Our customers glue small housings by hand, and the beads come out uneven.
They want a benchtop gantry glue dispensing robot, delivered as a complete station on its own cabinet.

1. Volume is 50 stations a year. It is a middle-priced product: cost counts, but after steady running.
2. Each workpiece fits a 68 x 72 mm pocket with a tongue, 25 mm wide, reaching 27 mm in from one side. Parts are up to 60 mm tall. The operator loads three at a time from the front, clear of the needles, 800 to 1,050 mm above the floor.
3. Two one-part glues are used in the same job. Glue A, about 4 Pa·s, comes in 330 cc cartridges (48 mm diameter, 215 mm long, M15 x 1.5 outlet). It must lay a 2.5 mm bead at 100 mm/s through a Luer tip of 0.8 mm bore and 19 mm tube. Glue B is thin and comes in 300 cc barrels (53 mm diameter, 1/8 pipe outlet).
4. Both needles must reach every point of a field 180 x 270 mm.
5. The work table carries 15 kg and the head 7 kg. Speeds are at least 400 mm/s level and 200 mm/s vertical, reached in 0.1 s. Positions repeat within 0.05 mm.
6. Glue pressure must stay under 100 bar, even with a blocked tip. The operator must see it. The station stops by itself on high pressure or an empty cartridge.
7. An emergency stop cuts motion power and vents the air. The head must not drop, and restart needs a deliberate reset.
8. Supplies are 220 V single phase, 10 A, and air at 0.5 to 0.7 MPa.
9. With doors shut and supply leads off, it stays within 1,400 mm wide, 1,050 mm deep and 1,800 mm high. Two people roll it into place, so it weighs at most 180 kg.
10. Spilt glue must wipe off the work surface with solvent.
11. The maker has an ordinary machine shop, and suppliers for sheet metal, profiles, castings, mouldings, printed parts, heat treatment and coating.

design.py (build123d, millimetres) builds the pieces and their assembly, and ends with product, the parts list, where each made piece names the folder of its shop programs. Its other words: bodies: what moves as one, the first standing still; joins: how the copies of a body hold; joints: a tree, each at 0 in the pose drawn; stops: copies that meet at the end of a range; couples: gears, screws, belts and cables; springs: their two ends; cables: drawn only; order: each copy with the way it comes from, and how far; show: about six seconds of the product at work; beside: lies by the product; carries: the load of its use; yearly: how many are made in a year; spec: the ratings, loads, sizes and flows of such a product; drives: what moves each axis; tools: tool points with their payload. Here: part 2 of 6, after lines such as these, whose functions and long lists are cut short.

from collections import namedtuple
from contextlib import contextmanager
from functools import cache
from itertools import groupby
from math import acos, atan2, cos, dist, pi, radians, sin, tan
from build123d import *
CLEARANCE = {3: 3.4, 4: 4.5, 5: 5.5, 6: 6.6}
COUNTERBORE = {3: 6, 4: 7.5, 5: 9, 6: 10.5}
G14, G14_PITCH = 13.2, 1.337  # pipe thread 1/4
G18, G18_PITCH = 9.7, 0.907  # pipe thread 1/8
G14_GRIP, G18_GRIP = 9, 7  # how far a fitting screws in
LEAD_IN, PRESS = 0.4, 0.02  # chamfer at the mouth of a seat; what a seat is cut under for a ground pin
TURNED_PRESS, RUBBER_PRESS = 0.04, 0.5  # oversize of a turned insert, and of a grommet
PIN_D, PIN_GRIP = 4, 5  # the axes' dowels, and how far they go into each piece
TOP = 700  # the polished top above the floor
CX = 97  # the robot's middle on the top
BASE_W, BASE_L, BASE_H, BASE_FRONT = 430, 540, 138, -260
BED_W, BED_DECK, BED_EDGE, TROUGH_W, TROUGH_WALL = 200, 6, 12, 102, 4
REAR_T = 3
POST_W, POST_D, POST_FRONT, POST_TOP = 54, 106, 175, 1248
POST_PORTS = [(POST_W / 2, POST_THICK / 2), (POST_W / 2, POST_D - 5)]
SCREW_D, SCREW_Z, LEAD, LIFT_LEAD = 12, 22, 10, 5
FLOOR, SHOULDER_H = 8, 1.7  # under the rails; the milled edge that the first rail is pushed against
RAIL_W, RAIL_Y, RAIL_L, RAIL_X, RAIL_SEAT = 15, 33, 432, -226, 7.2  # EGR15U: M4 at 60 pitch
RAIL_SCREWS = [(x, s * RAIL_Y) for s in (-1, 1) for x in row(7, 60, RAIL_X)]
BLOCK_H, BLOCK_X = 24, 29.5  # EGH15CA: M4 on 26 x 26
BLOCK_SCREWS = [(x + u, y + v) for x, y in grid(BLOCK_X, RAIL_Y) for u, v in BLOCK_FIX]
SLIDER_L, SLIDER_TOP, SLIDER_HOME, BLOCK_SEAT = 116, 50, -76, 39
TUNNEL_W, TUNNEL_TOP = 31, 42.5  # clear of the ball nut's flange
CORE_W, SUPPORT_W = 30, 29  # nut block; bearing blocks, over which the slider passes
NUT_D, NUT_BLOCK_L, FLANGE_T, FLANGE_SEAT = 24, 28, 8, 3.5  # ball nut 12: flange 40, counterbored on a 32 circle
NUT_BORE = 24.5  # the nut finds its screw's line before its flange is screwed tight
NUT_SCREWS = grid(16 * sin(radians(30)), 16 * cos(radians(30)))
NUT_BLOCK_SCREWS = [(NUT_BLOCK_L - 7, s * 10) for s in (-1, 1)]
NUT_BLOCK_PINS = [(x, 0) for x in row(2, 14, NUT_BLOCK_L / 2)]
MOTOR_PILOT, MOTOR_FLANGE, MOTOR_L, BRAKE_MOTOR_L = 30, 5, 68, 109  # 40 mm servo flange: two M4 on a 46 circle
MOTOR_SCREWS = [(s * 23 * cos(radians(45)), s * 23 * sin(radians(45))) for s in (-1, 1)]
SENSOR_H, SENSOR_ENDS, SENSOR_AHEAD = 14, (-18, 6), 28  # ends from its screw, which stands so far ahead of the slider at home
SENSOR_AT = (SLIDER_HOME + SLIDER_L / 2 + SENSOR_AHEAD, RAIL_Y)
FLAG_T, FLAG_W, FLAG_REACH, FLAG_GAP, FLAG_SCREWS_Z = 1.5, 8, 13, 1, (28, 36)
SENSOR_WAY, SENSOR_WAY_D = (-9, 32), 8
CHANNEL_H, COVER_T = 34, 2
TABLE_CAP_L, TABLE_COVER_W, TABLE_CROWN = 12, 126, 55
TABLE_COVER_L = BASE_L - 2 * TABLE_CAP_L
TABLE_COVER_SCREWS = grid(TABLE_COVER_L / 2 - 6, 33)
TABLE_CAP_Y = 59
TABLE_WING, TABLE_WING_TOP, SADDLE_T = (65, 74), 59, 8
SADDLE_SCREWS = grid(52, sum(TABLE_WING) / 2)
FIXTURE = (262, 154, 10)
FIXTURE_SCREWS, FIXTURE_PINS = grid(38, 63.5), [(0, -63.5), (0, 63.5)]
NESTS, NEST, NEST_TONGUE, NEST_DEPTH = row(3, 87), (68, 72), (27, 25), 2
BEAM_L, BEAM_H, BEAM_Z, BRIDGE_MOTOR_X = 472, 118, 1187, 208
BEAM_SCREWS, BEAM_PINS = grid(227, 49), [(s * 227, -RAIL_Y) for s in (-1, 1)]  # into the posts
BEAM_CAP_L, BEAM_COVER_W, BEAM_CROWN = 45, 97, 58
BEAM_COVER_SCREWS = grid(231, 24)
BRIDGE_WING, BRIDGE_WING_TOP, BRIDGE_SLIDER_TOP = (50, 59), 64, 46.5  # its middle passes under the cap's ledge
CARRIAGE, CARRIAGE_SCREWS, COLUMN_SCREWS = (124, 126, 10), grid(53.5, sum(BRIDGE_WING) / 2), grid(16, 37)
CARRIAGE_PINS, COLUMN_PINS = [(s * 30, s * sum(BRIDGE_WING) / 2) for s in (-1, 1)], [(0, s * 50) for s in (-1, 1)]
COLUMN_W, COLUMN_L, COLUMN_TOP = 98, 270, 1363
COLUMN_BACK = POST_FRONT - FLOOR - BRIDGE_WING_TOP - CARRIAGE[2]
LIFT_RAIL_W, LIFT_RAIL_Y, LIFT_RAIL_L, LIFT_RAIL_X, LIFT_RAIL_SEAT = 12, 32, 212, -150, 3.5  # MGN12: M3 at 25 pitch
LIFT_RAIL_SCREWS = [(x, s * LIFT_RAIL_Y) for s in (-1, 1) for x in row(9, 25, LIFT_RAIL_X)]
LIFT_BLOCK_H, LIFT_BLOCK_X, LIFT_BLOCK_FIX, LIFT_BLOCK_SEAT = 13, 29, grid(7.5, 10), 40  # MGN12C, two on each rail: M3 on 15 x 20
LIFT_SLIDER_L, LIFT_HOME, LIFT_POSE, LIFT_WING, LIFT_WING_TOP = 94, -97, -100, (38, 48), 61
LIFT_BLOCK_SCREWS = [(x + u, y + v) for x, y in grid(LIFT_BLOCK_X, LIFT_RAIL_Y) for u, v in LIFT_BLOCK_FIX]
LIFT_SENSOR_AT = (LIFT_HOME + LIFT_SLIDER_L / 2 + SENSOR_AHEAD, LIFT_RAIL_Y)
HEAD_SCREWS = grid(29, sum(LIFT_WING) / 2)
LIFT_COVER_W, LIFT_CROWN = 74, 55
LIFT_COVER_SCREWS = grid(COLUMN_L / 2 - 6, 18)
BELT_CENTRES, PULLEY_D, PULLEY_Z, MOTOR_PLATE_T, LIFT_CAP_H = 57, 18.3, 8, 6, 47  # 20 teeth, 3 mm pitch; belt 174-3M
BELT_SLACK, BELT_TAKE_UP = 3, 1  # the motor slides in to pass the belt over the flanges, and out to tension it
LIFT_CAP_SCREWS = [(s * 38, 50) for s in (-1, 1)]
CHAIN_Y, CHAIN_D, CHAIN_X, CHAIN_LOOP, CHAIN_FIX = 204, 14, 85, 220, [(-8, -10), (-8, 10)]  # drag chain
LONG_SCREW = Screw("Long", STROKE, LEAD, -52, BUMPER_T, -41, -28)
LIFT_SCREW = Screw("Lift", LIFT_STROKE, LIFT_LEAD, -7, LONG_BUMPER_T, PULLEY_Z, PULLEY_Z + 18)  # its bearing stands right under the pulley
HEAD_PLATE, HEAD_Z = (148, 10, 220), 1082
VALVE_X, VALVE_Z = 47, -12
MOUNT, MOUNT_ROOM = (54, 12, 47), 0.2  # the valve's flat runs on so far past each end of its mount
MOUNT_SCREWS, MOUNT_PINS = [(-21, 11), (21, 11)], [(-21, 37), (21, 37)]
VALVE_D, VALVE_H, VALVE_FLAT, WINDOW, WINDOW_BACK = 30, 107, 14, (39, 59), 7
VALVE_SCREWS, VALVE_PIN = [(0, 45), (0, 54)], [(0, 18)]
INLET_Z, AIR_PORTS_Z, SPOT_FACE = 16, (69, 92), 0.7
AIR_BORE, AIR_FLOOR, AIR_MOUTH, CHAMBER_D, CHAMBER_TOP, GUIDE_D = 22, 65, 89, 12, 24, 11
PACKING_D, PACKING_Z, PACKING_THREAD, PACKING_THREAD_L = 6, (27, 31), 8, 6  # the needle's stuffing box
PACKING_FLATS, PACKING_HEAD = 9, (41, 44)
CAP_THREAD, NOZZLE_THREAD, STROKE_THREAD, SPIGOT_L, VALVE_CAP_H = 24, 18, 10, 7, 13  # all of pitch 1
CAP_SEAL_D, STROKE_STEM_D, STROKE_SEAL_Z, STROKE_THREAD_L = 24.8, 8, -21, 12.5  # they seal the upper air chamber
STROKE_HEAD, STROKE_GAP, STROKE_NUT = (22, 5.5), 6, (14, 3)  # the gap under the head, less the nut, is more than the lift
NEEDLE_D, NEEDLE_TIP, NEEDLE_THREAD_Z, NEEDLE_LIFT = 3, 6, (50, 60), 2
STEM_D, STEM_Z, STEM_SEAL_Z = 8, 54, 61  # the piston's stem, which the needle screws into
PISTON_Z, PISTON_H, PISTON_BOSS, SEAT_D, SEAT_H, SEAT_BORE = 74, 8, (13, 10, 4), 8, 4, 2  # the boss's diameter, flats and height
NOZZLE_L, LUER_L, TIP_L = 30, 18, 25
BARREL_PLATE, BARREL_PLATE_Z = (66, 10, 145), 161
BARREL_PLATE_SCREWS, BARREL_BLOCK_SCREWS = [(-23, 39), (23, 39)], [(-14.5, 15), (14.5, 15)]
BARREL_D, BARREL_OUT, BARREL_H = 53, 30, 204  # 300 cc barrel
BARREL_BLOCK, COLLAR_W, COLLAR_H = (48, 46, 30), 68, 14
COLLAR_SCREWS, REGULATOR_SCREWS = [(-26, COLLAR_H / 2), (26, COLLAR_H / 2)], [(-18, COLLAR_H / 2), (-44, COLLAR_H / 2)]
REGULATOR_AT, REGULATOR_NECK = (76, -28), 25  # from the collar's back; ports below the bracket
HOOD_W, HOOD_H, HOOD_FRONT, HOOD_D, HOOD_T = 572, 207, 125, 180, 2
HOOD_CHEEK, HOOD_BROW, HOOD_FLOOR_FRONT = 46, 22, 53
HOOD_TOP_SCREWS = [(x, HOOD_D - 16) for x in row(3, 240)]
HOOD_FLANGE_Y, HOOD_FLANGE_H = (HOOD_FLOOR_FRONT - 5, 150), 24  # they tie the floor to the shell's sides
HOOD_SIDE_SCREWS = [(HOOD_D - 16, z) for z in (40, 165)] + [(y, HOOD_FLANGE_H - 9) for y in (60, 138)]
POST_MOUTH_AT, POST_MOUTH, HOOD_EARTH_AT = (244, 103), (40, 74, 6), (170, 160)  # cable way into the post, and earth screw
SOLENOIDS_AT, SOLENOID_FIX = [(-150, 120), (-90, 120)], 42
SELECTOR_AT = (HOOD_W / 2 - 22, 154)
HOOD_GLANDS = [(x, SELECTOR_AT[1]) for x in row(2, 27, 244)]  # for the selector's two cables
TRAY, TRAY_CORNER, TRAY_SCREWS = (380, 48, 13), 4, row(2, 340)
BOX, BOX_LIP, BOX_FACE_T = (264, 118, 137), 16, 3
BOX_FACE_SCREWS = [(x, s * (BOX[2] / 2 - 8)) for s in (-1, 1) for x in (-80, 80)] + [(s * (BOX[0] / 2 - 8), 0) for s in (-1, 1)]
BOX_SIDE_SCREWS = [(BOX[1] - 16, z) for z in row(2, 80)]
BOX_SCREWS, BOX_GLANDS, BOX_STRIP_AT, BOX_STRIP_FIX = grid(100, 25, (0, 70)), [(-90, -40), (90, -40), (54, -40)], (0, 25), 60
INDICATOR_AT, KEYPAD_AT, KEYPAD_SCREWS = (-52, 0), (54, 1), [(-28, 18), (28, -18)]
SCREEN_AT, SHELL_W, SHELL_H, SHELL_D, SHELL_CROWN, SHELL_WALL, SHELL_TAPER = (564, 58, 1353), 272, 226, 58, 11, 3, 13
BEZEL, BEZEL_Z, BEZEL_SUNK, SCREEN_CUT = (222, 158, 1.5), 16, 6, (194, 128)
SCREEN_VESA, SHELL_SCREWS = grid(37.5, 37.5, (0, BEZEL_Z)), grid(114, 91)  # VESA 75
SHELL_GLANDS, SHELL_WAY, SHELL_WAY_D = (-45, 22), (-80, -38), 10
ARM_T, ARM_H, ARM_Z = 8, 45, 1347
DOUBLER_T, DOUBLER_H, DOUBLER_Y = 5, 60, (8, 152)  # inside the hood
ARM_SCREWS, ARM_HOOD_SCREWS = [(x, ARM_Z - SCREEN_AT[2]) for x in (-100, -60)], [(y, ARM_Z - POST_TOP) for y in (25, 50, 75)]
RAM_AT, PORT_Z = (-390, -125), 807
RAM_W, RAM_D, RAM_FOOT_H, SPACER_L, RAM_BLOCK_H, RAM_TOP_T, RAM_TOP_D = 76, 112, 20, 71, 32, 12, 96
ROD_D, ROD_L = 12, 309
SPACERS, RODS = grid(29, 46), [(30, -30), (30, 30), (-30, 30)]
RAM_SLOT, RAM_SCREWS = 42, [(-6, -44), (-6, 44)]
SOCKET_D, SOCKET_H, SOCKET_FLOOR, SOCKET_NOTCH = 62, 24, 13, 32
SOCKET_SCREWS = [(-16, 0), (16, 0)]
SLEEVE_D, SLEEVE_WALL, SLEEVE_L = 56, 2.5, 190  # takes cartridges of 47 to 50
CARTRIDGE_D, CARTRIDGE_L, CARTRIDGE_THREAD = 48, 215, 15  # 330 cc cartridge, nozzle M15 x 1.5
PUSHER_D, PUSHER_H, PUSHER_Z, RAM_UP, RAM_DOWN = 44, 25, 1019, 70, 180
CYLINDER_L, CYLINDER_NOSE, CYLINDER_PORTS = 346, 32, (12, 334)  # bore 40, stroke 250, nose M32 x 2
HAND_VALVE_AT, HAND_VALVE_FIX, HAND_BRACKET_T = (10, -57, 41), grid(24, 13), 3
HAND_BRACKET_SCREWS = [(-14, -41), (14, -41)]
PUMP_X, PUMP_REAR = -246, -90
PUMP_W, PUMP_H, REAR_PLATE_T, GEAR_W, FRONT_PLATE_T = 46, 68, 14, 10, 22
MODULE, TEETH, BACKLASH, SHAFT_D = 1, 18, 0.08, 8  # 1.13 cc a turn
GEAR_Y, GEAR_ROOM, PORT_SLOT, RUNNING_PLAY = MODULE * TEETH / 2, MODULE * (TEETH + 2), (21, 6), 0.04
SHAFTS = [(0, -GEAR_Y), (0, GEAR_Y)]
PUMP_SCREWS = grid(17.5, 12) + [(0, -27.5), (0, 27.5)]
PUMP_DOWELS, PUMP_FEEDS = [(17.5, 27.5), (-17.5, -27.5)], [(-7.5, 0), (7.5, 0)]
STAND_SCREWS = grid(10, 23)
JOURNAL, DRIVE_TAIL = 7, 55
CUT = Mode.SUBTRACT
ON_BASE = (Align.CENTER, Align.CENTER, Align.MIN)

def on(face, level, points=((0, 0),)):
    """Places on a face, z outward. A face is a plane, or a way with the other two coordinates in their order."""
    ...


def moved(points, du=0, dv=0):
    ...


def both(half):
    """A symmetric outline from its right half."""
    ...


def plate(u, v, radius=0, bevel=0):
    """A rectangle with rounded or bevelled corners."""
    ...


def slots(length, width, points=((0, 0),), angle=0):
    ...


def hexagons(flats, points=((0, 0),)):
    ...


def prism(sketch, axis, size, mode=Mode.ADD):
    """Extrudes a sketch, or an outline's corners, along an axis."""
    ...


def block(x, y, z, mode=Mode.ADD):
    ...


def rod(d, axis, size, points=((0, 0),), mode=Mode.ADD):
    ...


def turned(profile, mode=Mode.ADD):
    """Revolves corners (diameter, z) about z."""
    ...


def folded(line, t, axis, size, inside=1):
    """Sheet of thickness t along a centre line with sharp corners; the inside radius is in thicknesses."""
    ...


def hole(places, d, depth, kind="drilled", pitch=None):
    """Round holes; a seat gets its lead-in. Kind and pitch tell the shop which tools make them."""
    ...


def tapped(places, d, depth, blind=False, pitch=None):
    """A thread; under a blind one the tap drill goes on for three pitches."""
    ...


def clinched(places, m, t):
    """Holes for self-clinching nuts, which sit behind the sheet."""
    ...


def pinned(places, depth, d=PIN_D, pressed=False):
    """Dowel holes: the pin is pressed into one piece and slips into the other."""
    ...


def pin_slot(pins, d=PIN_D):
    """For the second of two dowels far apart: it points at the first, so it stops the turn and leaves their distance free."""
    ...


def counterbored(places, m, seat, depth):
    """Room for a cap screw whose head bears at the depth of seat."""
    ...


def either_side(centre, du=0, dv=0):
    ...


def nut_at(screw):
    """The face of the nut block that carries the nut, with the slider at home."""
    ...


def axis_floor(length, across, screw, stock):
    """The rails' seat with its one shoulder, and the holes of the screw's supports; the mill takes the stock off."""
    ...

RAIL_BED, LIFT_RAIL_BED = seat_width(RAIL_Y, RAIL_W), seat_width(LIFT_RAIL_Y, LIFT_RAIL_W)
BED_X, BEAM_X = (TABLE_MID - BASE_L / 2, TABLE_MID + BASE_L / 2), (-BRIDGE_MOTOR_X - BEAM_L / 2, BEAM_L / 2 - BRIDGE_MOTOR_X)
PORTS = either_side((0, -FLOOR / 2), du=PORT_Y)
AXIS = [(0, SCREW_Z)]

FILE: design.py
@cache
def make_nut_block():
    with BuildPart() as housing:
        block((0, NUT_BLOCK_L), CORE_W, (2 * SCREW_Z - TUNNEL_TOP, TUNNEL_TOP))
        hole(on("-X", 0, AXIS), NUT_BORE, NUT_BLOCK_L, "bored")
        tapped(on("-X", 0, moved(NUT_SCREWS, 0, SCREW_Z)), 4, 8, blind=True)
        tapped(on("+Z", TUNNEL_TOP, NUT_BLOCK_SCREWS), 4, 7.5, blind=True)
        pinned(on("+Z", TUNNEL_TOP, NUT_BLOCK_PINS), PIN_GRIP + 0.5, pressed=True)
    return housing.part


def flag_screws(y):
    return [(y, z) for z in FLAG_SCREWS_Z]


@cache
def make_home_flag():
    """On a slider's end face; its foot covers the sensor from home to the bumper."""
    t, foot = FLAG_T, SENSOR_H + FLAG_GAP + FLAG_T / 2
    with BuildPart() as flag:
        folded([(t / 2, FLAG_SCREWS_Z[1] + 4), (t / 2, foot), (FLAG_REACH, foot)], t, "Y", FLAG_W)
        hole(on("+X", t, flag_screws(0)), CLEARANCE[3], t)
    return flag.part


NUT_SEAT = TUNNEL_TOP + 3.5


def slider(length, foot, half, nut, flag_y=RAIL_Y):
    """A saddle over the screw: half is its section from the foot's outer edge round to the top, nut the place of the nut block."""
    top = half[-1][1]
    prism(both([(TUNNEL_W / 2, TUNNEL_TOP), (TUNNEL_W / 2, foot), *half]), "X", length)
    counterbored(on("+Z", top, moved(NUT_BLOCK_SCREWS, nut)), 4, top - NUT_SEAT, top - TUNNEL_TOP)
    pinned(on("-Z", TUNNEL_TOP, moved(NUT_BLOCK_PINS, nut)), top - TUNNEL_TOP)
    tapped(on("+X", length / 2, flag_screws(flag_y)), 3, 6, blind=True)


NUT_PLACE, LIFT_NUT_PLACE = nut_at(LONG_SCREW) - SLIDER_HOME, nut_at(LIFT_SCREW) - LIFT_HOME


def channel(width, wall, length, across, screw, stock):
    half = width / 2
    prism(both([(half, -FLOOR, 1), (half, CHANNEL_H, 1), (half - wall, CHANNEL_H), (half - wall, 0)]), "X", length)
    axis_floor(length, across, screw, stock)
    tapped(on("-X", length[0], PORTS) + on("+X", length[1], PORTS), 4, 10)


def cover(crown, half, length, screws):
    """A folded cover strip: half is its centre line from the outer edge to the crown."""
    folded(both(half), COVER_T, "X", length)
    hole(on("+Z", crown, screws), 4, COVER_T)


def tongue(x, top, screws):
    """The ledge of an end cap that carries the cover."""
    block(x, 2 * max(y for _, y in screws) + 12, (top - 8, top))
    hole(on("+Z", top, screws), 2.8, 8)


# ================================================================ table axis
@cache
def make_table_slider():
    inner, outer = TABLE_WING
    step, arm = 44, CHANNEL_H
    with BuildPart() as saddle:
        slider(SLIDER_L, BLOCK_H, [(outer, BLOCK_H), (outer, TABLE_WING_TOP), (inner, TABLE_WING_TOP), (inner, arm), (52, arm), (52, step), (30, step), (30, SLIDER_TOP)], NUT_PLACE)
        for level, points in ((SLIDER_TOP, [p for p in BLOCK_SCREWS if abs(p[1]) < RAIL_Y]), (step, [p for p in BLOCK_SCREWS if abs(p[1]) > RAIL_Y])):
            counterbored(on("+Z", level, points), 4, level - BLOCK_SEAT, level - BLOCK_H)
        tapped(on("+Z", TABLE_WING_TOP, SADDLE_SCREWS), 4, 10, blind=True)
    return saddle.part


@cache
def make_saddle():
    with BuildPart() as saddle:
        prism(plate(SLIDER_L + 4, FIXTURE[1], 3), "Z", (0, SADDLE_T))
        counterbored(on("+Z", SADDLE_T, SADDLE_SCREWS), 4, 4.5, SADDLE_T)
        tapped(on("+Z", SADDLE_T, FIXTURE_SCREWS), 5, SADDLE_T)
        hole(on("+Z", SADDLE_T, FIXTURE_PINS), 5 - PRESS, SADDLE_T, "reamed")
    return saddle.part


FIXTURE_SLOT = pin_slot(FIXTURE_PINS, 5)


@cache
def make_fixture():
    length, width, t = FIXTURE
    a, b, r = NEST[0] / 2, NEST[1] / 2, 2.2
    half = [(-a, b, r), (a, b, r), (a, NEST_TONGUE[1] / 2, r), (a - NEST_TONGUE[0], NEST_TONGUE[1] / 2)]
    with BuildPart() as fixture:
        prism(plate(length, width, bevel=3), "Z", (0, t))
        for x in NESTS:
            prism(moved(half + [(p[0], -p[1], *p[2:]) for p in half[::-1]], x), "Z", (t - NEST_DEPTH, t), CUT)
        counterbored(on("+Z", t, FIXTURE_SCREWS), 5, 5.5, t)
        pinned(on("+Z", t, FIXTURE_PINS[:1]), t, 5)
        prism(FIXTURE_SLOT, "Z", (0, t), CUT)
    return fixture.part


@cache
def make_table_cover():
    w, top, t = TABLE_COVER_W / 2, TABLE_CROWN, COVER_T
    with BuildPart() as strip:
        cover(top, [(w - t / 2, 36), (w - t / 2, top - 9), (44, top - t / 2)], TABLE_COVER_L, TABLE_COVER_SCREWS)
    return strip.part


@cache
def make_table_cap():
    """From its joint with the cover, outward along x."""
    w, top = TABLE_COVER_W / 2 + 3.5, TABLE_CROWN + 1.5
    with BuildPart() as cap:
        prism(both([(w - 2, SCREW_Z), (w, SCREW_Z + 8), (w, top - 10, 6), (44, top, 20)]), "X", (0, TABLE_CAP_L + REAR_T))
        fillet(cap.faces().sort_by(Axis.X)[-1].edges().filter_by(lambda e: e.center().Z > SCREW_Z + 1), 2.5)
        block((0, TABLE_CAP_L), TROUGH_W, (SCREW_Z, 44), CUT)
        tongue((-11, 0), TABLE_CROWN - COVER_T, [(x - TABLE_COVER_L / 2, y) for x, y in TABLE_COVER_SCREWS if x > 0])
        hole(on("-Z", SCREW_Z, either_side((TABLE_CAP_L / 2, 0), dv=TABLE_CAP_Y)), 2.8, 12)
    return cap.part


# ================================================================ bridge axis
@cache
def make_beam(stock=0):
    with BuildPart() as beam:
        channel(BEAM_H, 4, BEAM_X, RAIL_BED, LONG_SCREW, stock)
        tapped(on("+Z", 0, RAIL_SCREWS), 4, FLOOR)
        tapped(on("+Z", 0, [SENSOR_AT]), 3, FLOOR)
        counterbored(on("+Z", 0, moved(BEAM_SCREWS, -BRIDGE_MOTOR_X)), 5, 3.5, FLOOR)
        pinned(on("-Z", -FLOOR, moved(BEAM_PINS, -BRIDGE_MOTOR_X)), FLOOR + stock, 5)
    return beam.part


@cache
def make_bridge_slider():
    (inner, outer), top = BRIDGE_WING, BRIDGE_SLIDER_TOP
    with BuildPart() as saddle:
        slider(SLIDER_L, BLOCK_H, [(53, BLOCK_H), (53, CHANNEL_H + 2), (outer, CHANNEL_H + 2), (outer, BRIDGE_WING_TOP), (inner, BRIDGE_WING_TOP), (inner, top)], NUT_PLACE)
        counterbored(on("+Z", top, BLOCK_SCREWS), 4, top - BLOCK_SEAT, top - BLOCK_H)
        tapped(on("+Z", BRIDGE_WING_TOP, CARRIAGE_SCREWS), 5, 12, blind=True)
        pinned(on("+Z", BRIDGE_WING_TOP, CARRIAGE_PINS), PIN_GRIP + 0.5, pressed=True)
    return saddle.part


@cache
def make_beam_cover():
    w, top, t = BEAM_COVER_W / 2, BEAM_CROWN, COVER_T
    with BuildPart() as strip:
        cover(top, [(w - 0.4, top - t / 2 - 4), (34, top - t / 2)], BEAM_L, BEAM_COVER_SCREWS)
    return strip.part


@cache
def make_beam_cap():
    """From the beam's end, outward along x; open toward the post."""
    length, wall, half, top = BEAM_CAP_L, 3, BEAM_H / 2, BEAM_CROWN + 1
    with BuildPart() as cap:
        prism([(0, -half), (length - 3, -half, 10), (length - 3, half, 10), (0, half)], "Z", (-FLOOR, CHANNEL_H))
        prism(both([(BEAM_COVER_W / 2, -FLOOR), (BEAM_COVER_W / 2, top - 5), (34, top - 2.5), (33, top)]), "X", (0, length))
        prism([(length - 8, top), (length, top - 4), (length, top)], "Y", BEAM_H, CUT)
        block((0, length - wall), BEAM_COVER_W - 2 * wall, (-FLOOR, 47), CUT)
        block((0, 4), BEAM_COVER_W - 2 * wall, (-FLOOR, 1))
        tongue((-11, 0), BEAM_CROWN - COVER_T, [(x - BEAM_L / 2, y) for x, y in BEAM_COVER_SCREWS if x > 0])
        hole(on("+X", 4, PORTS), CLEARANCE[4], 4)
        for y, z in PORTS:
            block((length - wall, length), (y - 4.5, y + 4.5), (-FLOOR, z + 4.5), CUT)  # the driver's way in
    return cap.part


CARRIAGE_SLOT, COLUMN_SLOT, PIN_SLOT_DEPTH = pin_slot(CARRIAGE_PINS), pin_slot(COLUMN_PINS), PIN_GRIP + 1


@cache
def make_carriage_plate():
    w, h, t = CARRIAGE
    with BuildPart() as carriage:
        prism(plate(w, h, 3), "Z", (0, t))
        hole(on("-Z", 0, CARRIAGE_SCREWS), CLEARANCE[5], t)
        counterbored(on("-Z", 0, COLUMN_SCREWS), 5, 5.5, t)
        pinned(on("-Z", 0, CARRIAGE_PINS[:1]) + on("+Z", t, COLUMN_PINS[:1]), t)
        prism(CARRIAGE_SLOT, "Z", (0, PIN_SLOT_DEPTH), CUT)
        prism(COLUMN_SLOT, "Z", (t - PIN_SLOT_DEPTH, t), CUT)
    return carriage.part


# ================================================================ lift axis
def on_column_back(points):
    """Places on the column for points of the carriage plate."""
    return on("-Z", -FLOOR, [(BEAM_Z - COLUMN_TOP + z, -x) for x, z in points])


@cache
def make_column(stock=0):
    with BuildPart() as column:
        channel(COLUMN_W, 2.5, (-COLUMN_L, 0), LIFT_RAIL_BED, LIFT_SCREW, stock)
        tapped(on("+Z", 0, LIFT_RAIL_SCREWS + [LIFT_SENSOR_AT]), 3, FLOOR)
        tapped(on_column_back(COLUMN_SCREWS), 5, FLOOR + stock)
        pinned(on_column_back(COLUMN_PINS), FLOOR + stock, pressed=True)
        hole(on("-Z", -FLOOR, [SENSOR_WAY]), SENSOR_WAY_D, FLOOR + stock)  # the sensor's lead
    return column.part


@cache
def make_lift_slider():
    inner, outer = LIFT_WING
    with BuildPart() as saddle:
        slider(LIFT_SLIDER_L, LIFT_BLOCK_H, [(45.5, LIFT_BLOCK_H), (45.5, CHANNEL_H + 2), (outer, CHANNEL_H + 2), (outer, LIFT_WING_TOP), (inner, LIFT_WING_TOP), (inner, SLIDER_TOP)], LIFT_NUT_PLACE, LIFT_RAIL_Y)
        for level, points in ((SLIDER_TOP, [p for p in LIFT_BLOCK_SCREWS if abs(p[1]) < inner]), (LIFT_WING_TOP, [p for p in LIFT_BLOCK_SCREWS if abs(p[1]) > inner])):
            hole(on("+Z", level, points), COUNTERBORE[3], level - LIFT_BLOCK_SEAT, "flat")
        hole(on("-Z", LIFT_BLOCK_H, LIFT_BLOCK_SCREWS), CLEARANCE[3], LIFT_BLOCK_SEAT - LIFT_BLOCK_H)
        tapped(on("+Z", LIFT_WING_TOP, HEAD_SCREWS), 5, 10, blind=True)
    return saddle.part


@cache
def make_lift_cover():
    w, top, t = LIFT_COVER_W / 2, LIFT_CROWN, COVER_T
    with BuildPart() as strip:
        cover(top, [(w - 0.3, top - t / 2 - 1.5), (26, top - t / 2)], COLUMN_L, LIFT_COVER_SCREWS)
    return strip.part


PLATE_PORTS = [(y, SCREW_Z - z) for y, z in PORTS]
CHAIN_OUT = CHAIN_Y - (COLUMN_BACK - FLOOR - SCREW_Z)
PLATE_FRONT, PLATE_BACK = -21, BELT_CENTRES + 25


def tension_slot(width, at=(0, 0)):
    """A slot for the motor's pilot or for one of its screws."""
    return slots(width + BELT_SLACK + BELT_TAKE_UP, width, moved([at], 0, BELT_CENTRES + (BELT_TAKE_UP - BELT_SLACK) / 2), 90)


PILOT_SLOT, MOTOR_SLOTS = tension_slot(MOTOR_PILOT + 0.1), [tension_slot(CLEARANCE[4], at) for at in MOTOR_SCREWS]


@cache
def make_motor_plate():
    """On the column's top, about the screw; its tail carries the drag chain."""
    w, t = COLUMN_W / 2, MOTOR_PLATE_T
    with BuildPart() as deck:
        prism(both([(w, PLATE_FRONT), (w, PLATE_BACK, 8), (16, PLATE_BACK, 6), (16, CHAIN_OUT + 18, 3)]), "Z", (0, t))
        hole(on("-Z", 0), 20, t)  # takes the screw's lock nut
        for slot in (PILOT_SLOT, *MOTOR_SLOTS):
            prism(slot, "Z", (0, t), CUT)
        tapped(on("-Z", 0, moved(CHAIN_FIX, 0, CHAIN_OUT)), 4, t)
        hole(on("-Z", 0, PLATE_PORTS), CLEARANCE[4], t)
        hole(on("-Z", 0, LIFT_CAP_SCREWS), 4, t)
    return deck.part


@cache
def make_belt_cap():
    """Covers the belt, about the screw's axis, from the column's top upward."""
    w, wall, front, t = COLUMN_W / 2, 3, SCREW_Z - LIFT_CROWN - 1, MOTOR_PLATE_T
    with BuildPart() as cap:
        prism(both([(w, t), (w, LIFT_CAP_H - 7, 5), (w - 11, LIFT_CAP_H - 6), (w - 11, LIFT_CAP_H, 2)]), "Y", (PLATE_FRONT, PLATE_BACK))
        prism(both([(LIFT_COVER_W / 2, 0), (LIFT_COVER_W / 2, LIFT_CAP_H, 2)]), "Y", (front, PLATE_FRONT))
        block(LIFT_COVER_W, (PLATE_FRONT - 1, PLATE_FRONT), (0, t), CUT)
        block(2 * (w - wall), (PLATE_FRONT + wall, PLATE_BACK - wall), (t, LIFT_CAP_H - 10), CUT)
        for x, y in LIFT_CAP_SCREWS:
            block((x - 8, x + 8), (y - 5, y + 5), (t, LIFT_CAP_H - 10))
        hole(on("-Z", t, LIFT_CAP_SCREWS), 2.8, 12)
        under = SCREW_Z - LIFT_CROWN + COVER_T
        block(48, (under, under + 8), (-11, 0))
        hole(on("-Y", under, [(y, x - COLUMN_L / 2) for x, y in LIFT_COVER_SCREWS if x > 0]), 2.8, 8)
    return cap.part


@cache
def make_foot_cap():
    """Closes the column's lower end, outward along x."""
    w, t = COLUMN_W / 2, 6
    with BuildPart() as cap:
        prism(both([(w, -FLOOR, 1), (w, CHANNEL_H, 3), (LIFT_COVER_W / 2, CHANNEL_H + 4), (LIFT_COVER_W / 2, LIFT_CROWN + 1, 3)]), "X", (0, t))
        tongue((-11, 0), LIFT_CROWN - COVER_T, [(x - COLUMN_L / 2, y) for x, y in LIFT_COVER_SCREWS if x > 0])
        hole(on("+X", t, PORTS), CLEARANCE[4], t)
    return cap.part


# ================================================================ head
HEAD_PLATE_SCREWS = [(y, COLUMN_TOP + LIFT_POSE - HEAD_Z + x) for x, y in HEAD_SCREWS]


def for_both_valves(points):
    return moved(points, -VALVE_X) + moved(points, VALVE_X)


@cache
def make_head_plate():
    w, t, h = HEAD_PLATE
    with BuildPart() as head:
        prism(both([(w / 2, 0), (w / 2, h - 15), (w / 2 - 15, h)]), "Y", (0, t))
        counterbored(on("-Y", 0, HEAD_PLATE_SCREWS), 5, 5.5, t)
        tapped(on("-Y", 0, for_both_valves(MOUNT_SCREWS)), 4, t)
        hole(on("-Y", 0, for_both_valves(MOUNT_PINS)), 3 - PRESS, t, "reamed")
        tapped(on("-Y", 0, moved(BARREL_PLATE_SCREWS, 0, BARREL_PLATE_Z)), 5, t)
    return head.part


@cache
def make_valve_mount():
    w, t, h = MOUNT
    with BuildPart() as mount:
        block(w, (-t, 0), (0, h))
        counterbored(on("-Y", -t, MOUNT_SCREWS), 4, 4.5, t)
        pinned(on("-Y", -t, MOUNT_PINS), t, 3)
        counterbored(on("+Y", 0, moved(VALVE_SCREWS, 0, VALVE_Z)), 4, 6, t)
        hole(on("+Y", 0, moved(VALVE_PIN, 0, VALVE_Z)), 3 - PRESS, t, "reamed")
    return mount.part


@cache
def make_barrel_plate():
    w, t, h = BARREL_PLATE
    with BuildPart() as back:
        prism(both([(w / 2 - 10, 0), (w / 2, 10), (w / 2, h)]), "Y", (-t, 0))
        counterbored(on("-Y", -t, BARREL_PLATE_SCREWS), 5, 5.5, t)
        tapped(on("-Y", -t, BARREL_BLOCK_SCREWS), 5, t)
        hole(on("-Y", -t, moved(COLLAR_SCREWS, 0, h - COLLAR_H)), CLEARANCE[4], t)
    return back.part


BARREL_AXIS = [(0, -BARREL_OUT)]


@cache
def make_barrel_block():
    w, d, h = BARREL_BLOCK
    with BuildPart() as outlet:
        block(w, (-d, 0), (0, h))
        counterbored(on("-Y", -d, BARREL_BLOCK_SCREWS), 5, 5.5, d)
        hole(on("+Z", h, BARREL_AXIS), 8.8, h)
        tapped(on("+Z", h, BARREL_AXIS) + on("-Z", 0, BARREL_AXIS), G18, G18_GRIP + 2, pitch=G18_PITCH)
    return outlet.part


COLLAR_D = BARREL_OUT + 33


@cache
def make_barrel_collar():
    w = COLLAR_W / 2
    with BuildPart() as collar:
        prism(both([(w, 0), (w, 10 - COLLAR_D), (w - 10, -COLLAR_D)]), "Z", (0, COLLAR_H))
        rod(BARREL_D + 0.4, "Z", (0, COLLAR_H), BARREL_AXIS, CUT)
        tapped(on("+Y", 0, COLLAR_SCREWS), 4, 7.5, blind=True)
        tapped(on("-Y", -COLLAR_D, [(0, COLLAR_H / 2)]), 4, 7)
        tapped(on("+X", w, REGULATOR_SCREWS), 3, 6, blind=True)
    return collar.part


REGULATOR_SHELF, REGULATOR_SHEET = -3, 3

@cache
def make_regulator_bracket():
    t, x, (u, v) = REGULATOR_SHEET, COLLAR_W / 2, REGULATOR_AT
    with BuildPart() as bracket:
        folded([(x + t / 2, COLLAR_H), (x + t / 2, REGULATOR_SHELF), (u + 21, REGULATOR_SHELF)], t, "Y", (v - 22, v + 20))
        hole(on("+X", x + t, REGULATOR_SCREWS), CLEARANCE[3], t)
        hole(on("+Z", t / 2 + REGULATOR_SHELF, [REGULATOR_AT]), 30.5, t)
    return bracket.part


# ================================================================ needle valve, from the body's lower face
def valve_barrel():
    """The body as it leaves the lathe."""
    d, h = VALVE_D, VALVE_H
    turned([(0, 0), (d - 1, 0), (d, 0.5), (d, h - 0.5), (d - 1, h), (0, h)])
    tapped(on("+Z", h), CAP_THREAD, SPIGOT_L + 1, pitch=1)
    hole(on("+Z", h), CAP_SEAL_D, 2, "bored")
    hole(on("+Z", h), CAP_THREAD - 1, h - AIR_MOUTH, "flat")  # lets the piston's seal pass the upper port
    hole(on("+Z", AIR_MOUTH), AIR_BORE, AIR_MOUTH - AIR_FLOOR, "bored")
    hole(on("+Z", AIR_FLOOR), GUIDE_D, AIR_FLOOR - STEM_Z, "reamed")
    hole(on("+Z", AIR_FLOOR), GUIDE_D - 1, AIR_FLOOR - WINDOW[0], "flat")
    hole(on("+Z", WINDOW[0]), PACKING_THREAD - 1, WINDOW[0] - PACKING_Z[1], "flat")
    hole(on("+Z", WINDOW[0]), PACKING_D, WINDOW[0] - PACKING_Z[0], "flat")
    tapped(on("+Z", WINDOW[0]), PACKING_THREAD, PACKING_THREAD_L, pitch=1)
    tapped(on("-Z", 0), NOZZLE_THREAD, SPIGOT_L + 0.4, pitch=1)
    hole(on("-Z", 0), NOZZLE_THREAD - 1, SPIGOT_L + 2, "flat")
    hole(on("-Z", 0), CHAMBER_D, CHAMBER_TOP, "flat")
    hole(on("-Z", CHAMBER_TOP), NEEDLE_D + 0.2, PACKING_Z[0] - CHAMBER_TOP + 1)


@cache
def make_valve_body():
    r = VALVE_D / 2
    with BuildPart() as body:
        valve_barrel()
        block(VALVE_D, (-r, WINDOW_BACK), WINDOW, CUT)
        block(VALVE_D, (VALVE_FLAT, r), (-VALVE_Z - MOUNT_ROOM, MOUNT[2] - VALVE_Z + MOUNT_ROOM), CUT)
        block(VALVE_D, (-r, -13), (INLET_Z - 12, INLET_Z + 12), CUT)
        tapped(on("-Y", -13, [(0, INLET_Z)]), G18, G18_GRIP + 1, blind=True, pitch=G18_PITCH)
        hole(on("-Y", -r, [(0, z) for z in AIR_PORTS_Z]), 9, SPOT_FACE, "flat")  # for the elbows' gaskets
        tapped(on("-Y", SPOT_FACE - r, [(0, z) for z in AIR_PORTS_Z]), 5, 4.5 - SPOT_FACE)
        hole(on("+Y", VALVE_FLAT, VALVE_PIN), 3, 4.5, "reamed")
        tapped(on("+Y", VALVE_FLAT, VALVE_SCREWS), 4, VALVE_FLAT - WINDOW_BACK)
    return body.part


def spigot(d, length, lead=0.7):
    """A thread of pitch 1 below z = 0, with its relief and chamfer: corners from its end to the shoulder."""
    return [(d - 1.4, -length), (d, lead - length), (d, -2), (d - 1.6, -2), (d - 1.6, 0)]


@cache
def make_valve_cap():
    d, h = VALVE_D + 1, VALVE_CAP_H
    with BuildPart() as cap:
        turned([(0, -SPIGOT_L), *spigot(CAP_THREAD, SPIGOT_L), (d, 0), (d, h - 1), (d - 2, h), (0, h)])
        hole(on("+Z", h), STROKE_THREAD - 1, h - 1, "flat")
        hole(on("+Z", 1), STROKE_STEM_D, SPIGOT_L + 1, "bored")
        tapped(on("+Z", h), STROKE_THREAD, 9, pitch=1)
        hole(on("+Y", d / 2, [(0, h / 2)]), 4, 4)  # for a hook spanner
    return cap.part


def seal_groove(d, bore, z):
    """Squeezes an O-ring of 1 mm cord by a fifth."""
    root = bore - 1.6
    return [(d, z - 0.75), (root, z - 0.75), (root, z + 0.75), (d, z + 0.75)]


PISTON_TOP = PISTON_Z + PISTON_H + PISTON_BOSS[2]
STROKE_SCREW_L = VALVE_H + VALVE_CAP_H + STROKE_GAP - PISTON_TOP - NEEDLE_LIFT


@cache
def make_stroke_screw():
    """Its plain stem stops the piston, and carries an O-ring in the cap's bore; a tommy bar holds it while it is locked."""
    d, end, (head, high) = STROKE_STEM_D - RUNNING_PLAY, -STROKE_SCREW_L, STROKE_HEAD
    with BuildPart() as screw:
        turned([(0, end), (d - 1, end), (d, end + 0.5), *seal_groove(d, STROKE_STEM_D, STROKE_SEAL_Z), (d, -STROKE_THREAD_L - 0.3),
                *spigot(STROKE_THREAD, STROKE_THREAD_L)[1:], (head - 1, 0), (head, 0.5), (head, high - 0.5), (head - 1, high), (0, high)])
        hole(on("-Y", -head / 2, [(0, high / 2)]), 3, head)
    return screw.part


@cache
def make_nozzle():
    """Its spigot points up."""
    d = VALVE_D
    with BuildPart() as nozzle:
        turned([(0, SPIGOT_L), *[(a, -z) for a, z in spigot(NOZZLE_THREAD, SPIGOT_L, 1.4)], (d - 1, 0), (d, -0.5), (d, -6), (17, -14), (17, 0.5 - NOZZLE_L), (16, -NOZZLE_L), (0, -NOZZLE_L)])
        hole(on("+Z", SPIGOT_L), 3, SPIGOT_L + NOZZLE_L)
        hole(on("+Z", SPIGOT_L), SEAT_D, SEAT_H, "bored")
        tapped(on("-Z", -NOZZLE_L), 6, 8, blind=True)
        hole(on("+Y", d / 2, [(0, -3.2)]), 3, 4)  # for a hook spanner
    return nozzle.part


@cache
def make_seat():
    d = SEAT_D + TURNED_PRESS
    with BuildPart() as seat:
        turned([(0, 0), (d - 0.8, 0), (d, 0.4), (d, SEAT_H), (0, SEAT_H)])
        hole(on("+Z", SEAT_H), SEAT_BORE, SEAT_H)
    return seat.part


GUIDE_L, GUIDE_FLANGE = AIR_FLOOR - WINDOW[1], 1.5


@cache
def make_needle_guide():
    """Pressed into the air chamber's floor, for the piston's stem; its lead-in faces the way that the O-ring comes."""
    d = GUIDE_D + TURNED_PRESS
    with BuildPart() as guide:
        turned([(0, -GUIDE_L), (d - 0.8, -GUIDE_L), (d, 0.7 - GUIDE_L), (d, 0), (14, 0), (14, GUIDE_FLANGE - 0.5), (13, GUIDE_FLANGE), (0, GUIDE_FLANGE)])
        hole(on("+Z", GUIDE_FLANGE), STEM_D, GUIDE_L + GUIDE_FLANGE, "reamed")
    return guide.part


PACKING_NUT_THREAD = (WINDOW[0] - PACKING_THREAD_L + 1, PACKING_HEAD[0] - 2)


@cache
def make_packing_nut():
    """Its nose squeezes the packing, with 1 mm of take-up; its bore is the needle's lower guide."""
    low, (under, top), nose, head = PACKING_Z[1], PACKING_HEAD, PACKING_D - 0.1, PACKING_FLATS / cos(radians(30)) + 0.1
    _, full, *relief = moved(spigot(PACKING_THREAD, under - PACKING_NUT_THREAD[0]), 0, under)
    with BuildPart() as nut:
        turned([(0, low), (nose - 0.6, low), (nose, low + 0.3), (nose, full[1] - (PACKING_THREAD - nose) / 2), full, *relief, (head, under), (head, top - 0.4), (PACKING_FLATS - 0.2, top), (0, top)])
        prism(hexagons(PACKING_FLATS), "Z", (low, top), Mode.INTERSECT)
        hole(on("+Z", top), NEEDLE_D, top - low, "reamed")
    return nut.part


@cache
def make_needle(stock=0):
    """Its 60 degree point shuts on the seat's edge; it is plain where it runs in the packing."""
    d, (low, top) = NEEDLE_D - RUNNING_PLAY + 2 * stock, NEEDLE_THREAD_Z
    rise = 1 / (2 * tan(radians(30)))
    tip = SEAT_BORE - (SPIGOT_L - NEEDLE_TIP) / rise
    with BuildPart() as needle:
        turned([(0, NEEDLE_TIP), (tip, NEEDLE_TIP), (d, SPIGOT_L + (d - SEAT_BORE) * rise), (d, low - 1), (2.3, low - 1), (2.3, low), (3, low), (3, top - 0.4), (2.2, top), (0, top)])
    return needle.part


PISTON_SEAL = (18.5, 2)  # O-ring: bore and cord


@cache
def make_piston():
    """One piece with its stem; the boss centres the spring, and has flats for a spanner."""
    d, stem, root, z = AIR_BORE - 0.1, STEM_D - RUNNING_PLAY, PISTON_SEAL[0], PISTON_H / 2
    (boss, flats, _), low, top = PISTON_BOSS, STEM_Z - PISTON_Z, PISTON_TOP - PISTON_Z
    with BuildPart() as piston:
        turned([(0, low), (stem - 1, low), (stem, low + 0.5), *seal_groove(stem, STEM_D, STEM_SEAL_Z - PISTON_Z), (stem, 0), (d - 1, 0), (d, 0.5),
                (d, z - 1.3), (root, z - 1.3), (root, z + 1.3), (d, z + 1.3), (d, PISTON_H - 0.5), (d - 1, PISTON_H), (boss, PISTON_H), (boss, top - 0.5), (boss - 1, top), (0, top)])
        for s in (-1, 1):
            block((s * flats / 2, s * boss), boss, (PISTON_H, top), CUT)
        tapped(on("-Z", low), 3, NEEDLE_THREAD_Z[1] - STEM_Z + 1, blind=True)
    return piston.part


# 8.5 N/mm: 85 N shut and 102 open, against 32 N of glue at 85 bar and 165 N of air
SPRING_D, SPRING_WIRE, SPRING_COILS, SPRING_FREE = 18, 2, 4, 28
SPRING_L = VALVE_H - SPIGOT_L - PISTON_Z - PISTON_H


@cache
def make_valve_spring():
    with BuildPart() as spring:
        Cylinder(SPRING_D / 2, SPRING_L, align=ON_BASE)
        Cylinder(SPRING_D / 2 - SPRING_WIRE, SPRING_L, align=ON_BASE, mode=CUT)
    return spring.part


# ================================================================ hood, from the middle of its lower front edge
@cache
def make_hood():
    t, w, h = HOOD_T, HOOD_W / 2, HOOD_H
    x, z, start = w - t / 2, h - t / 2, 3 * t
    with BuildPart() as hood:
        folded([(-x, 0), (-x, z), (x, z), (x, 0)], t, "Y", (start, HOOD_D))
        folded([(t / 2, h - HOOD_BROW), (t / 2, z), (2 * start, z)], t, "X", HOOD_W - 2 * HOOD_CHEEK - 1)
        for s in (-1, 1):
            folded([(s * (w - HOOD_CHEEK), t / 2), (s * x, t / 2), (s * x, 2 * start)], t, "Z", (0, h - start))
            hole(on("+X" if s > 0 else "-X", s * w, HOOD_SIDE_SCREWS), CLEARANCE[4], t)
        hole(on("+Z", h, HOOD_TOP_SCREWS + BOX_SCREWS), CLEARANCE[4], t)
        hole(on("-Y", 0, [SELECTOR_AT]), 22.3, t)
        hole(on("+X", w, ARM_HOOD_SCREWS), CLEARANCE[5], t)
    return hood.part


TRAY_Y = CHAIN_Y - HOOD_FRONT
TRAY_FIX = [(x, TRAY_Y) for x in TRAY_SCREWS] + moved(CHAIN_FIX, CHAIN_X - CX, TRAY_Y)
POST_TOP_SCREWS = [(s * (BASE_W / 2 + u), POST_FRONT - HOOD_FRONT + v) for s in (-1, 1) for u, v in POST_PORTS]
HOOD_NUTS = (on("+Z", HOOD_T, TRAY_FIX + [HOOD_EARTH_AT]) + on("+Z", HOOD_H - HOOD_T, HOOD_TOP_SCREWS) + on("+X", HOOD_W / 2 - HOOD_T, HOOD_SIDE_SCREWS)
             + on("-X", HOOD_T - HOOD_W / 2, HOOD_SIDE_SCREWS) + on("+Y", HOOD_D, [p for at in SOLENOIDS_AT for p in either_side(at, dv=SOLENOID_FIX)]))


@cache
def make_hood_back():
    """Floor and back wall of the hood; the shell is screwed to flanges on both, and closes the box."""
    t, w, h = HOOD_T, HOOD_W / 2 - HOOD_T, HOOD_H - HOOD_T
    y, tab, inner = HOOD_D - t / 2, HOOD_D - 24, w - 3 * t
    with BuildPart() as back:
        folded([(HOOD_FLANGE_Y[0], t / 2), (y, t / 2), (y, h - t / 2), (tab, h - t / 2)], t, "X", 2 * inner)
        folded([(t / 2 - w, HOOD_FLANGE_H), (t / 2 - w, t / 2), (w - t / 2, t / 2), (w - t / 2, HOOD_FLANGE_H)], t, "Y", HOOD_FLANGE_Y)
        folded([(t / 2 - w, tab), (t / 2 - w, y), (w - t / 2, y), (w - t / 2, tab)], t, "Z", (3 * t, h - 3 * t))
        prism(Pos(*POST_MOUTH_AT) * plate(*POST_MOUTH), "Z", (0, t), CUT)
        hole(on("+Z", t, POST_TOP_SCREWS), CLEARANCE[4], t)
        hole(on("+Y", HOOD_D, HOOD_GLANDS), 16.5, t)
        clinched(HOOD_NUTS, 4, t)
    return back.part


@cache
def make_chain_tray():
    length, w, h = TRAY
    t = 1.5
    with BuildPart() as tray:
        folded([(t / 2 - w / 2, h), (t / 2 - w / 2, t / 2), (w / 2 - t / 2, t / 2), (w / 2 - t / 2, h)], t, "X", length)
        fillet(tray.edges().filter_by(Axis.Y).group_by(Axis.Z)[-1], TRAY_CORNER)
        hole(on("+Z", t, moved(TRAY_FIX, 0, -TRAY_Y)), CLEARANCE[4], t)
    return tray.part


BOX_SET_BACK = BOX_FACE_T + HOOD_T
BOX_COVER_NUTS = on("-Y", 0, [p for p in BOX_FACE_SCREWS if p[1] >= 0])
BOX_TRAY_NUTS = (on("-Y", 0, [p for p in BOX_FACE_SCREWS if p[1] < 0]) + on("-Y", BOX[1] - HOOD_T, either_side(BOX_STRIP_AT, du=BOX_STRIP_FIX))
                 + on("+X", BOX[0] / 2 - HOOD_T, BOX_SIDE_SCREWS) + on("-X", HOOD_T - BOX[0] / 2, BOX_SIDE_SCREWS) + on("-Z", -BOX[2] / 2, moved(BOX_SCREWS, 0, -BOX_SET_BACK)))


@cache
def make_box_cover():
    """Top and sides of the instrument box, about the middle of its open front."""
    w, d, h = BOX[0] / 2, BOX[1], BOX[2] / 2
    t, start = HOOD_T, 3 * HOOD_T
    x, z = w - t / 2, h - t / 2
    with BuildPart() as shell:
        folded([(-x, -h), (-x, z), (x, z), (x, -h)], t, "Y", (start, d))
        folded([(t / 2, h - BOX_LIP), (t / 2, z), (2 * start, z)], t, "X", 2 * (w - BOX_LIP - 3))
        for s in (-1, 1):
            folded([(s * (w - BOX_LIP), t / 2), (s * x, t / 2), (s * x, 2 * start)], t, "Z", (-h, h - start))
            hole(on("+X" if s > 0 else "-X", s * w, BOX_SIDE_SCREWS), CLEARANCE[4], t)
        clinched(BOX_COVER_NUTS, 4, t)
    return shell.part


@cache
def make_box_tray():
    """Floor and back of the instrument box, with tabs for its cover."""
    t = HOOD_T
    w, d, h = BOX[0] / 2 - t, BOX[1], BOX[2] / 2
    y, z, tab = d - t / 2, t / 2 - h, d - 24
    with BuildPart() as tray:
        folded([(3 * t, z), (y, z), (y, h - t - 0.5)], t, "X", 2 * (w - 3 * t))
        folded([(t / 2, BOX_LIP - h), (t / 2, z), (6 * t, z)], t, "X", 2 * (w - BOX_LIP - 1))
        folded([(t / 2 - w, tab), (t / 2 - w, y), (w - t / 2, y), (w - t / 2, tab)], t, "Z", 2 * (h - 3 * t))
        clinched(BOX_TRAY_NUTS, 4, t)
        hole(on("+Y", d, BOX_GLANDS), 16.5, t)
    return tray.part


@cache
def make_box_face():
    w, _, h = BOX
    t = BOX_FACE_T
    with BuildPart() as face:
        prism(plate(w, h, 1), "Z", (0, t))
        for (x, y), (u, v) in ((INDICATOR_AT, (34.2, 16)), (KEYPAD_AT, (15, 10))):  # DIN 72 x 36, and the keypad's plug
            prism(plate((x - u, x + u), (y - v, y + v), 1), "Z", (0, t), CUT)
        hole(on("+Z", t, BOX_FACE_SCREWS), CLEARANCE[4], t)
        tapped(on("+Z", t, moved(KEYPAD_SCREWS, *KEYPAD_AT)), 3, t)
    return face.part


# ================================================================ screen, from the middle of its front; z points to the viewer
def shell_outline(inset, for_laser=False):
    """Crowned above and below; the laser takes the crown as an arc."""
    w, h = SHELL_W / 2 - inset, SHELL_H / 2 - inset
    with BuildSketch() as sketch:
        with BuildLine():
            for s in (-1, 1):
                curve, rise = (ThreePointArc, SHELL_CROWN) if for_laser else (Bezier, 2 * SHELL_CROWN)
                curve((-w, s * h), (0, s * (h + rise)), (w, s * h))
                Line((s * w, -h), (s * w, h))
        make_face()
        fillet(sketch.vertices(), 9 - min(inset, SHELL_WALL))
    return sketch.sketch


def shell_body(inset, front, mode=Mode.ADD):
    """Straight behind the rim, then narrowing to the back."""
    prism(shell_outline(inset), "Z", (-12, front), mode)
    loft([Pos(0, 0, z) * shell_outline(inset + taper) for z, taper in ((-12, 0), (-SHELL_D, SHELL_TAPER))], ruled=True, mode=mode)


SHELL_GLAND_Z = -22


@cache
def make_screen_shell():
    w, h, _ = BEZEL
    band = (BEZEL_Z - h / 2 - 0.3, BEZEL_Z + h / 2 + 0.3)
    with BuildPart() as shell:
        shell_body(0, 0)
        fillet(shell.faces().sort_by(Axis.Z)[-1].edges(), 5)
        rod(120, "Z", (-SHELL_D, -40), [(66 - SHELL_W / 2, ARM_Z - SCREEN_AT[2])])  # swells where the arm comes in
        prism(both([(w / 2 + 0.3, -BEZEL_SUNK), (w / 2 + 0.3, 2 - BEZEL_SUNK), (SHELL_W / 2 - 8, 0), (SHELL_W / 2 - 8, 1)]), "Y", band, CUT)
        shell_body(SHELL_WALL, -BEZEL_SUNK - SHELL_WALL, CUT)
        rod(11, "Z", (-SHELL_D, -BEZEL_SUNK), SHELL_SCREWS)
        hole(on("-Z", -SHELL_D, SHELL_SCREWS), 2.8, 12)
        prism(plate(SCREEN_CUT[0] + 1, (BEZEL_Z - SCREEN_CUT[1] / 2 - 0.5, BEZEL_Z + SCREEN_CUT[1] / 2 + 0.5)), "Z", (-SHELL_D, 0), CUT)
        rod(9, "Y", (-SHELL_H / 2 - SHELL_CROWN, SHELL_TAPER - SHELL_H / 2), [(x, SHELL_GLAND_Z) for x in SHELL_GLANDS], CUT)
    return shell.part


@cache
def make_screen_bezel():
    w, h, t = BEZEL
    with BuildPart() as bezel:
        block(w, h, (0, t))
        block(*SCREEN_CUT, (0, t), CUT)
    return bezel.part


@cache
def make_screen_back():
    t = HOOD_T
    with BuildPart() as back:
        prism(shell_outline(SHELL_TAPER + 0.5, for_laser=True), "Z", (-t, 0))
        hole(on("+Z", 0, SHELL_SCREWS), 4, t)
        hole(on("+Z", 0, SCREEN_VESA), CLEARANCE[4], t)
        hole(on("+Z", 0, ARM_SCREWS), CLEARANCE[5], t)
        hole(on("+Z", 0, [SHELL_WAY]), SHELL_WAY_D, t)
    return back.part


ARM_Y = SCREEN_AT[1] + SHELL_D + HOOD_T - HOOD_FRONT
ARM_REACH = SCREEN_AT[0] - CX - HOOD_W / 2
VESA_LOW, VESA_HIGH = SCREEN_VESA[::2], SCREEN_VESA[1::2]


@cache
def make_screen_arm():
    """From the hood's front right edge; it reaches on behind the screen to the panel's two lower screws."""
    t = ARM_T
    with BuildPart() as arm:
        folded([(t / 2, ARM_HOOD_SCREWS[-1][0] + 14), (t / 2, ARM_Y + t / 2), (ARM_REACH + VESA_LOW[-1][0] + 10, ARM_Y + t / 2)], t, "Z", ARM_H, 1.5)
        hole(on("+X", t, [(y, 0) for y, _ in ARM_HOOD_SCREWS]), CLEARANCE[5], t)
        hole(on("+Y", ARM_Y + t, [(ARM_REACH + x, 0) for x, _ in ARM_SCREWS]), CLEARANCE[5], t)
        hole(on("+Y", ARM_Y + t, moved(VESA_LOW, ARM_REACH, SCREEN_AT[2] - ARM_Z)), CLEARANCE[4], t)
    return arm.part


@cache
def make_arm_doubler():
    """Takes the arm's screws, and carries its moment across the hood's side to the folds."""
    with BuildPart() as doubler:
        prism(plate(DOUBLER_Y, DOUBLER_H, 3), "Z", (0, DOUBLER_T))
        tapped(on("+Z", DOUBLER_T, [(y, 0) for y, _ in ARM_HOOD_SCREWS]), 5, DOUBLER_T)
    return doubler.part


# ================================================================ cartridge ram
@cache
def make_ram_foot():
    h = RAM_FOOT_H
    with BuildPart() as foot:
        prism(plate(RAM_W, RAM_D, bevel=3), "Z", (0, h))
        prism(slots(RAM_SLOT, 6, [(0, y) for _, y in RAM_SCREWS]), "Z", (0, h), CUT)
        counterbored(on("-Z", 0, SPACERS), 5, 11, h)
    return foot.part


def pillar(length, m):
    turned([(0, 0), (ROD_D - 1, 0), (ROD_D, 0.5), (ROD_D, length - 0.5), (ROD_D - 1, length), (0, length)])
    tapped(on("-Z", 0) + on("+Z", length), m, 14, blind=True)


@cache
def make_spacer():
    with BuildPart() as spacer:
        pillar(SPACER_L, 5)
    return spacer.part


ROD_FLATS = (120, 144)


@cache
def make_tie_rod():
    with BuildPart() as tie:
        pillar(ROD_L, 6)
        for s in (-1, 1):
            block(ROD_D, (s * 5, s * ROD_D), ROD_FLATS, CUT)  # for a 10 mm spanner
    return tie.part


@cache
def make_outlet_block():
    h = RAM_BLOCK_H
    port = [(0, PORT_Z - TOP - RAM_FOOT_H - SPACER_L)]
    with BuildPart() as outlet:
        prism(plate(RAM_W, RAM_D, bevel=3), "Z", (0, h))
        counterbored(on("+Z", h, SPACERS), 5, 6, h)
        counterbored(on("-Z", 0, RODS), 6, 17, h)
        tapped(on("+Z", h, SOCKET_SCREWS), 4, 7, blind=True)
        hole(on("+Z", h), 8, h - port[0][1])
        hole(on("+Z", h), 14, 1.5, "flat")  # O-ring 10 x 2
        hole(on("+X", RAM_W / 2, port), 8, RAM_W)
        tapped(on("+X", RAM_W / 2, port) + on("-X", -RAM_W / 2, port), G14, G14_GRIP + 2, blind=True, pitch=G14_PITCH)
    return outlet.part


def socket_cup():
    """The socket as it leaves the lathe."""
    d, h = SOCKET_D, SOCKET_H
    turned([(0, 0), (d - 1, 0), (d, 0.5), (d, h - 0.5), (d - 1, h), (0, h)])
    hole(on("+Z", h), SLEEVE_D + 0.2, h - SOCKET_FLOOR, "bored")
    hole(on("+Z", SOCKET_FLOOR), 8, SOCKET_FLOOR)
    hole(on("+Z", SOCKET_FLOOR), CARTRIDGE_THREAD - 1.5, 11, "flat")
    tapped(on("+Z", SOCKET_FLOOR), CARTRIDGE_THREAD, 8.5, pitch=1.5)


@cache
def make_cartridge_socket():
    with BuildPart() as socket:
        socket_cup()
        block(SOCKET_NOTCH, (-SOCKET_D / 2, 0), (SOCKET_FLOOR, SOCKET_H), CUT)
        counterbored(on("+Z", SOCKET_FLOOR, SOCKET_SCREWS), 4, 6.5, SOCKET_FLOOR)
    return socket.part


@cache
def make_sleeve():
    with BuildPart() as sleeve:
        Cylinder(SLEEVE_D / 2, SLEEVE_L, align=ON_BASE)
        Cylinder(SLEEVE_D / 2 - SLEEVE_WALL, SLEEVE_L, align=ON_BASE, mode=CUT)
    return sleeve.part


@cache
def make_ram_top():
    t = RAM_TOP_T
    with BuildPart() as top:
        prism(plate(RAM_W, RAM_TOP_D, bevel=3), "Z", (0, t))
        counterbored(on("+Z", t, RODS), 6, 6.5, t)
        tapped(on("+Z", t), CYLINDER_NOSE, t, pitch=2)
        tapped(on("+Z", t, HAND_BRACKET_SCREWS), 5, t)
    return top.part


@cache
def make_pusher():
    d, h = PUSHER_D, PUSHER_H
    with BuildPart() as pusher:
        turned([(0, 0), (d - 4, 0), (d, 2), (d, 12), (26, 18), (26, h - 0.5), (25, h), (0, h)])
        tapped(on("+Z", h), 14, 15, blind=True, pitch=1.5)
    return pusher.part


@cache
def make_hand_valve_bracket():
    """On the ram's top plate."""
    t, (x, y, z) = HAND_BRACKET_T, HAND_VALVE_AT
    with BuildPart() as bracket:
        folded([(y + t / 2, z + 24), (y + t / 2, t / 2), (-32, t / 2)], t, "X", (x - 32, x + 31))
        hole(on("+Y", y + t, moved(HAND_VALVE_FIX, x, z)), CLEARANCE[5], t)
        hole(on("+Z", t, HAND_BRACKET_SCREWS), CLEARANCE[5], t)
    return bracket.part


# ================================================================ gear pump; stock is what the grinder takes off a face
def pump_plate(low, high):
    prism(plate(PUMP_W, PUMP_H, bevel=1.5), "Z", (low, high))


@cache
def make_pump_rear_plate(stock=0):
    t = REAR_PLATE_T + stock
    with BuildPart() as rear:
        pump_plate(0, t)
        hole(on("+Z", REAR_PLATE_T, SHAFTS[:1]), SHAFT_D - 2 * stock, REAR_PLATE_T, "reamed")
        hole(on("+Z", REAR_PLATE_T, SHAFTS[1:]), SHAFT_D - 2 * stock, JOURNAL + 1, "reamed")
        hole(on("+Z", t, PUMP_DOWELS), 4 - PRESS, t, "reamed")
        tapped(on("+Z", t, PUMP_SCREWS), 4, t)
        hole(on("-Z", 0, SHAFTS[:1]), 16, 5, "bored")
        tapped(on("-Z", 0, STAND_SCREWS), 4, 8, blind=True)
    return rear.part


@cache
def make_gear_plate(stock=0):
    t = GEAR_W + stock
    with BuildPart() as centre:
        pump_plate(-stock, t)
        rod(GEAR_ROOM - 2 * stock, "Z", (-stock, t), SHAFTS, CUT)
        prism(slots(*PORT_SLOT), "Z", (-stock, t), CUT)
        hole(on("+Z", t, PUMP_SCREWS), CLEARANCE[4], t + stock)
        hole(on("+Z", t, PUMP_DOWELS), 4 - 2 * stock, t + stock)
    return centre.part


PUMP_PORT_Z = PUMP_REAR - RAM_AT[1] - REAR_PLATE_T - GEAR_W
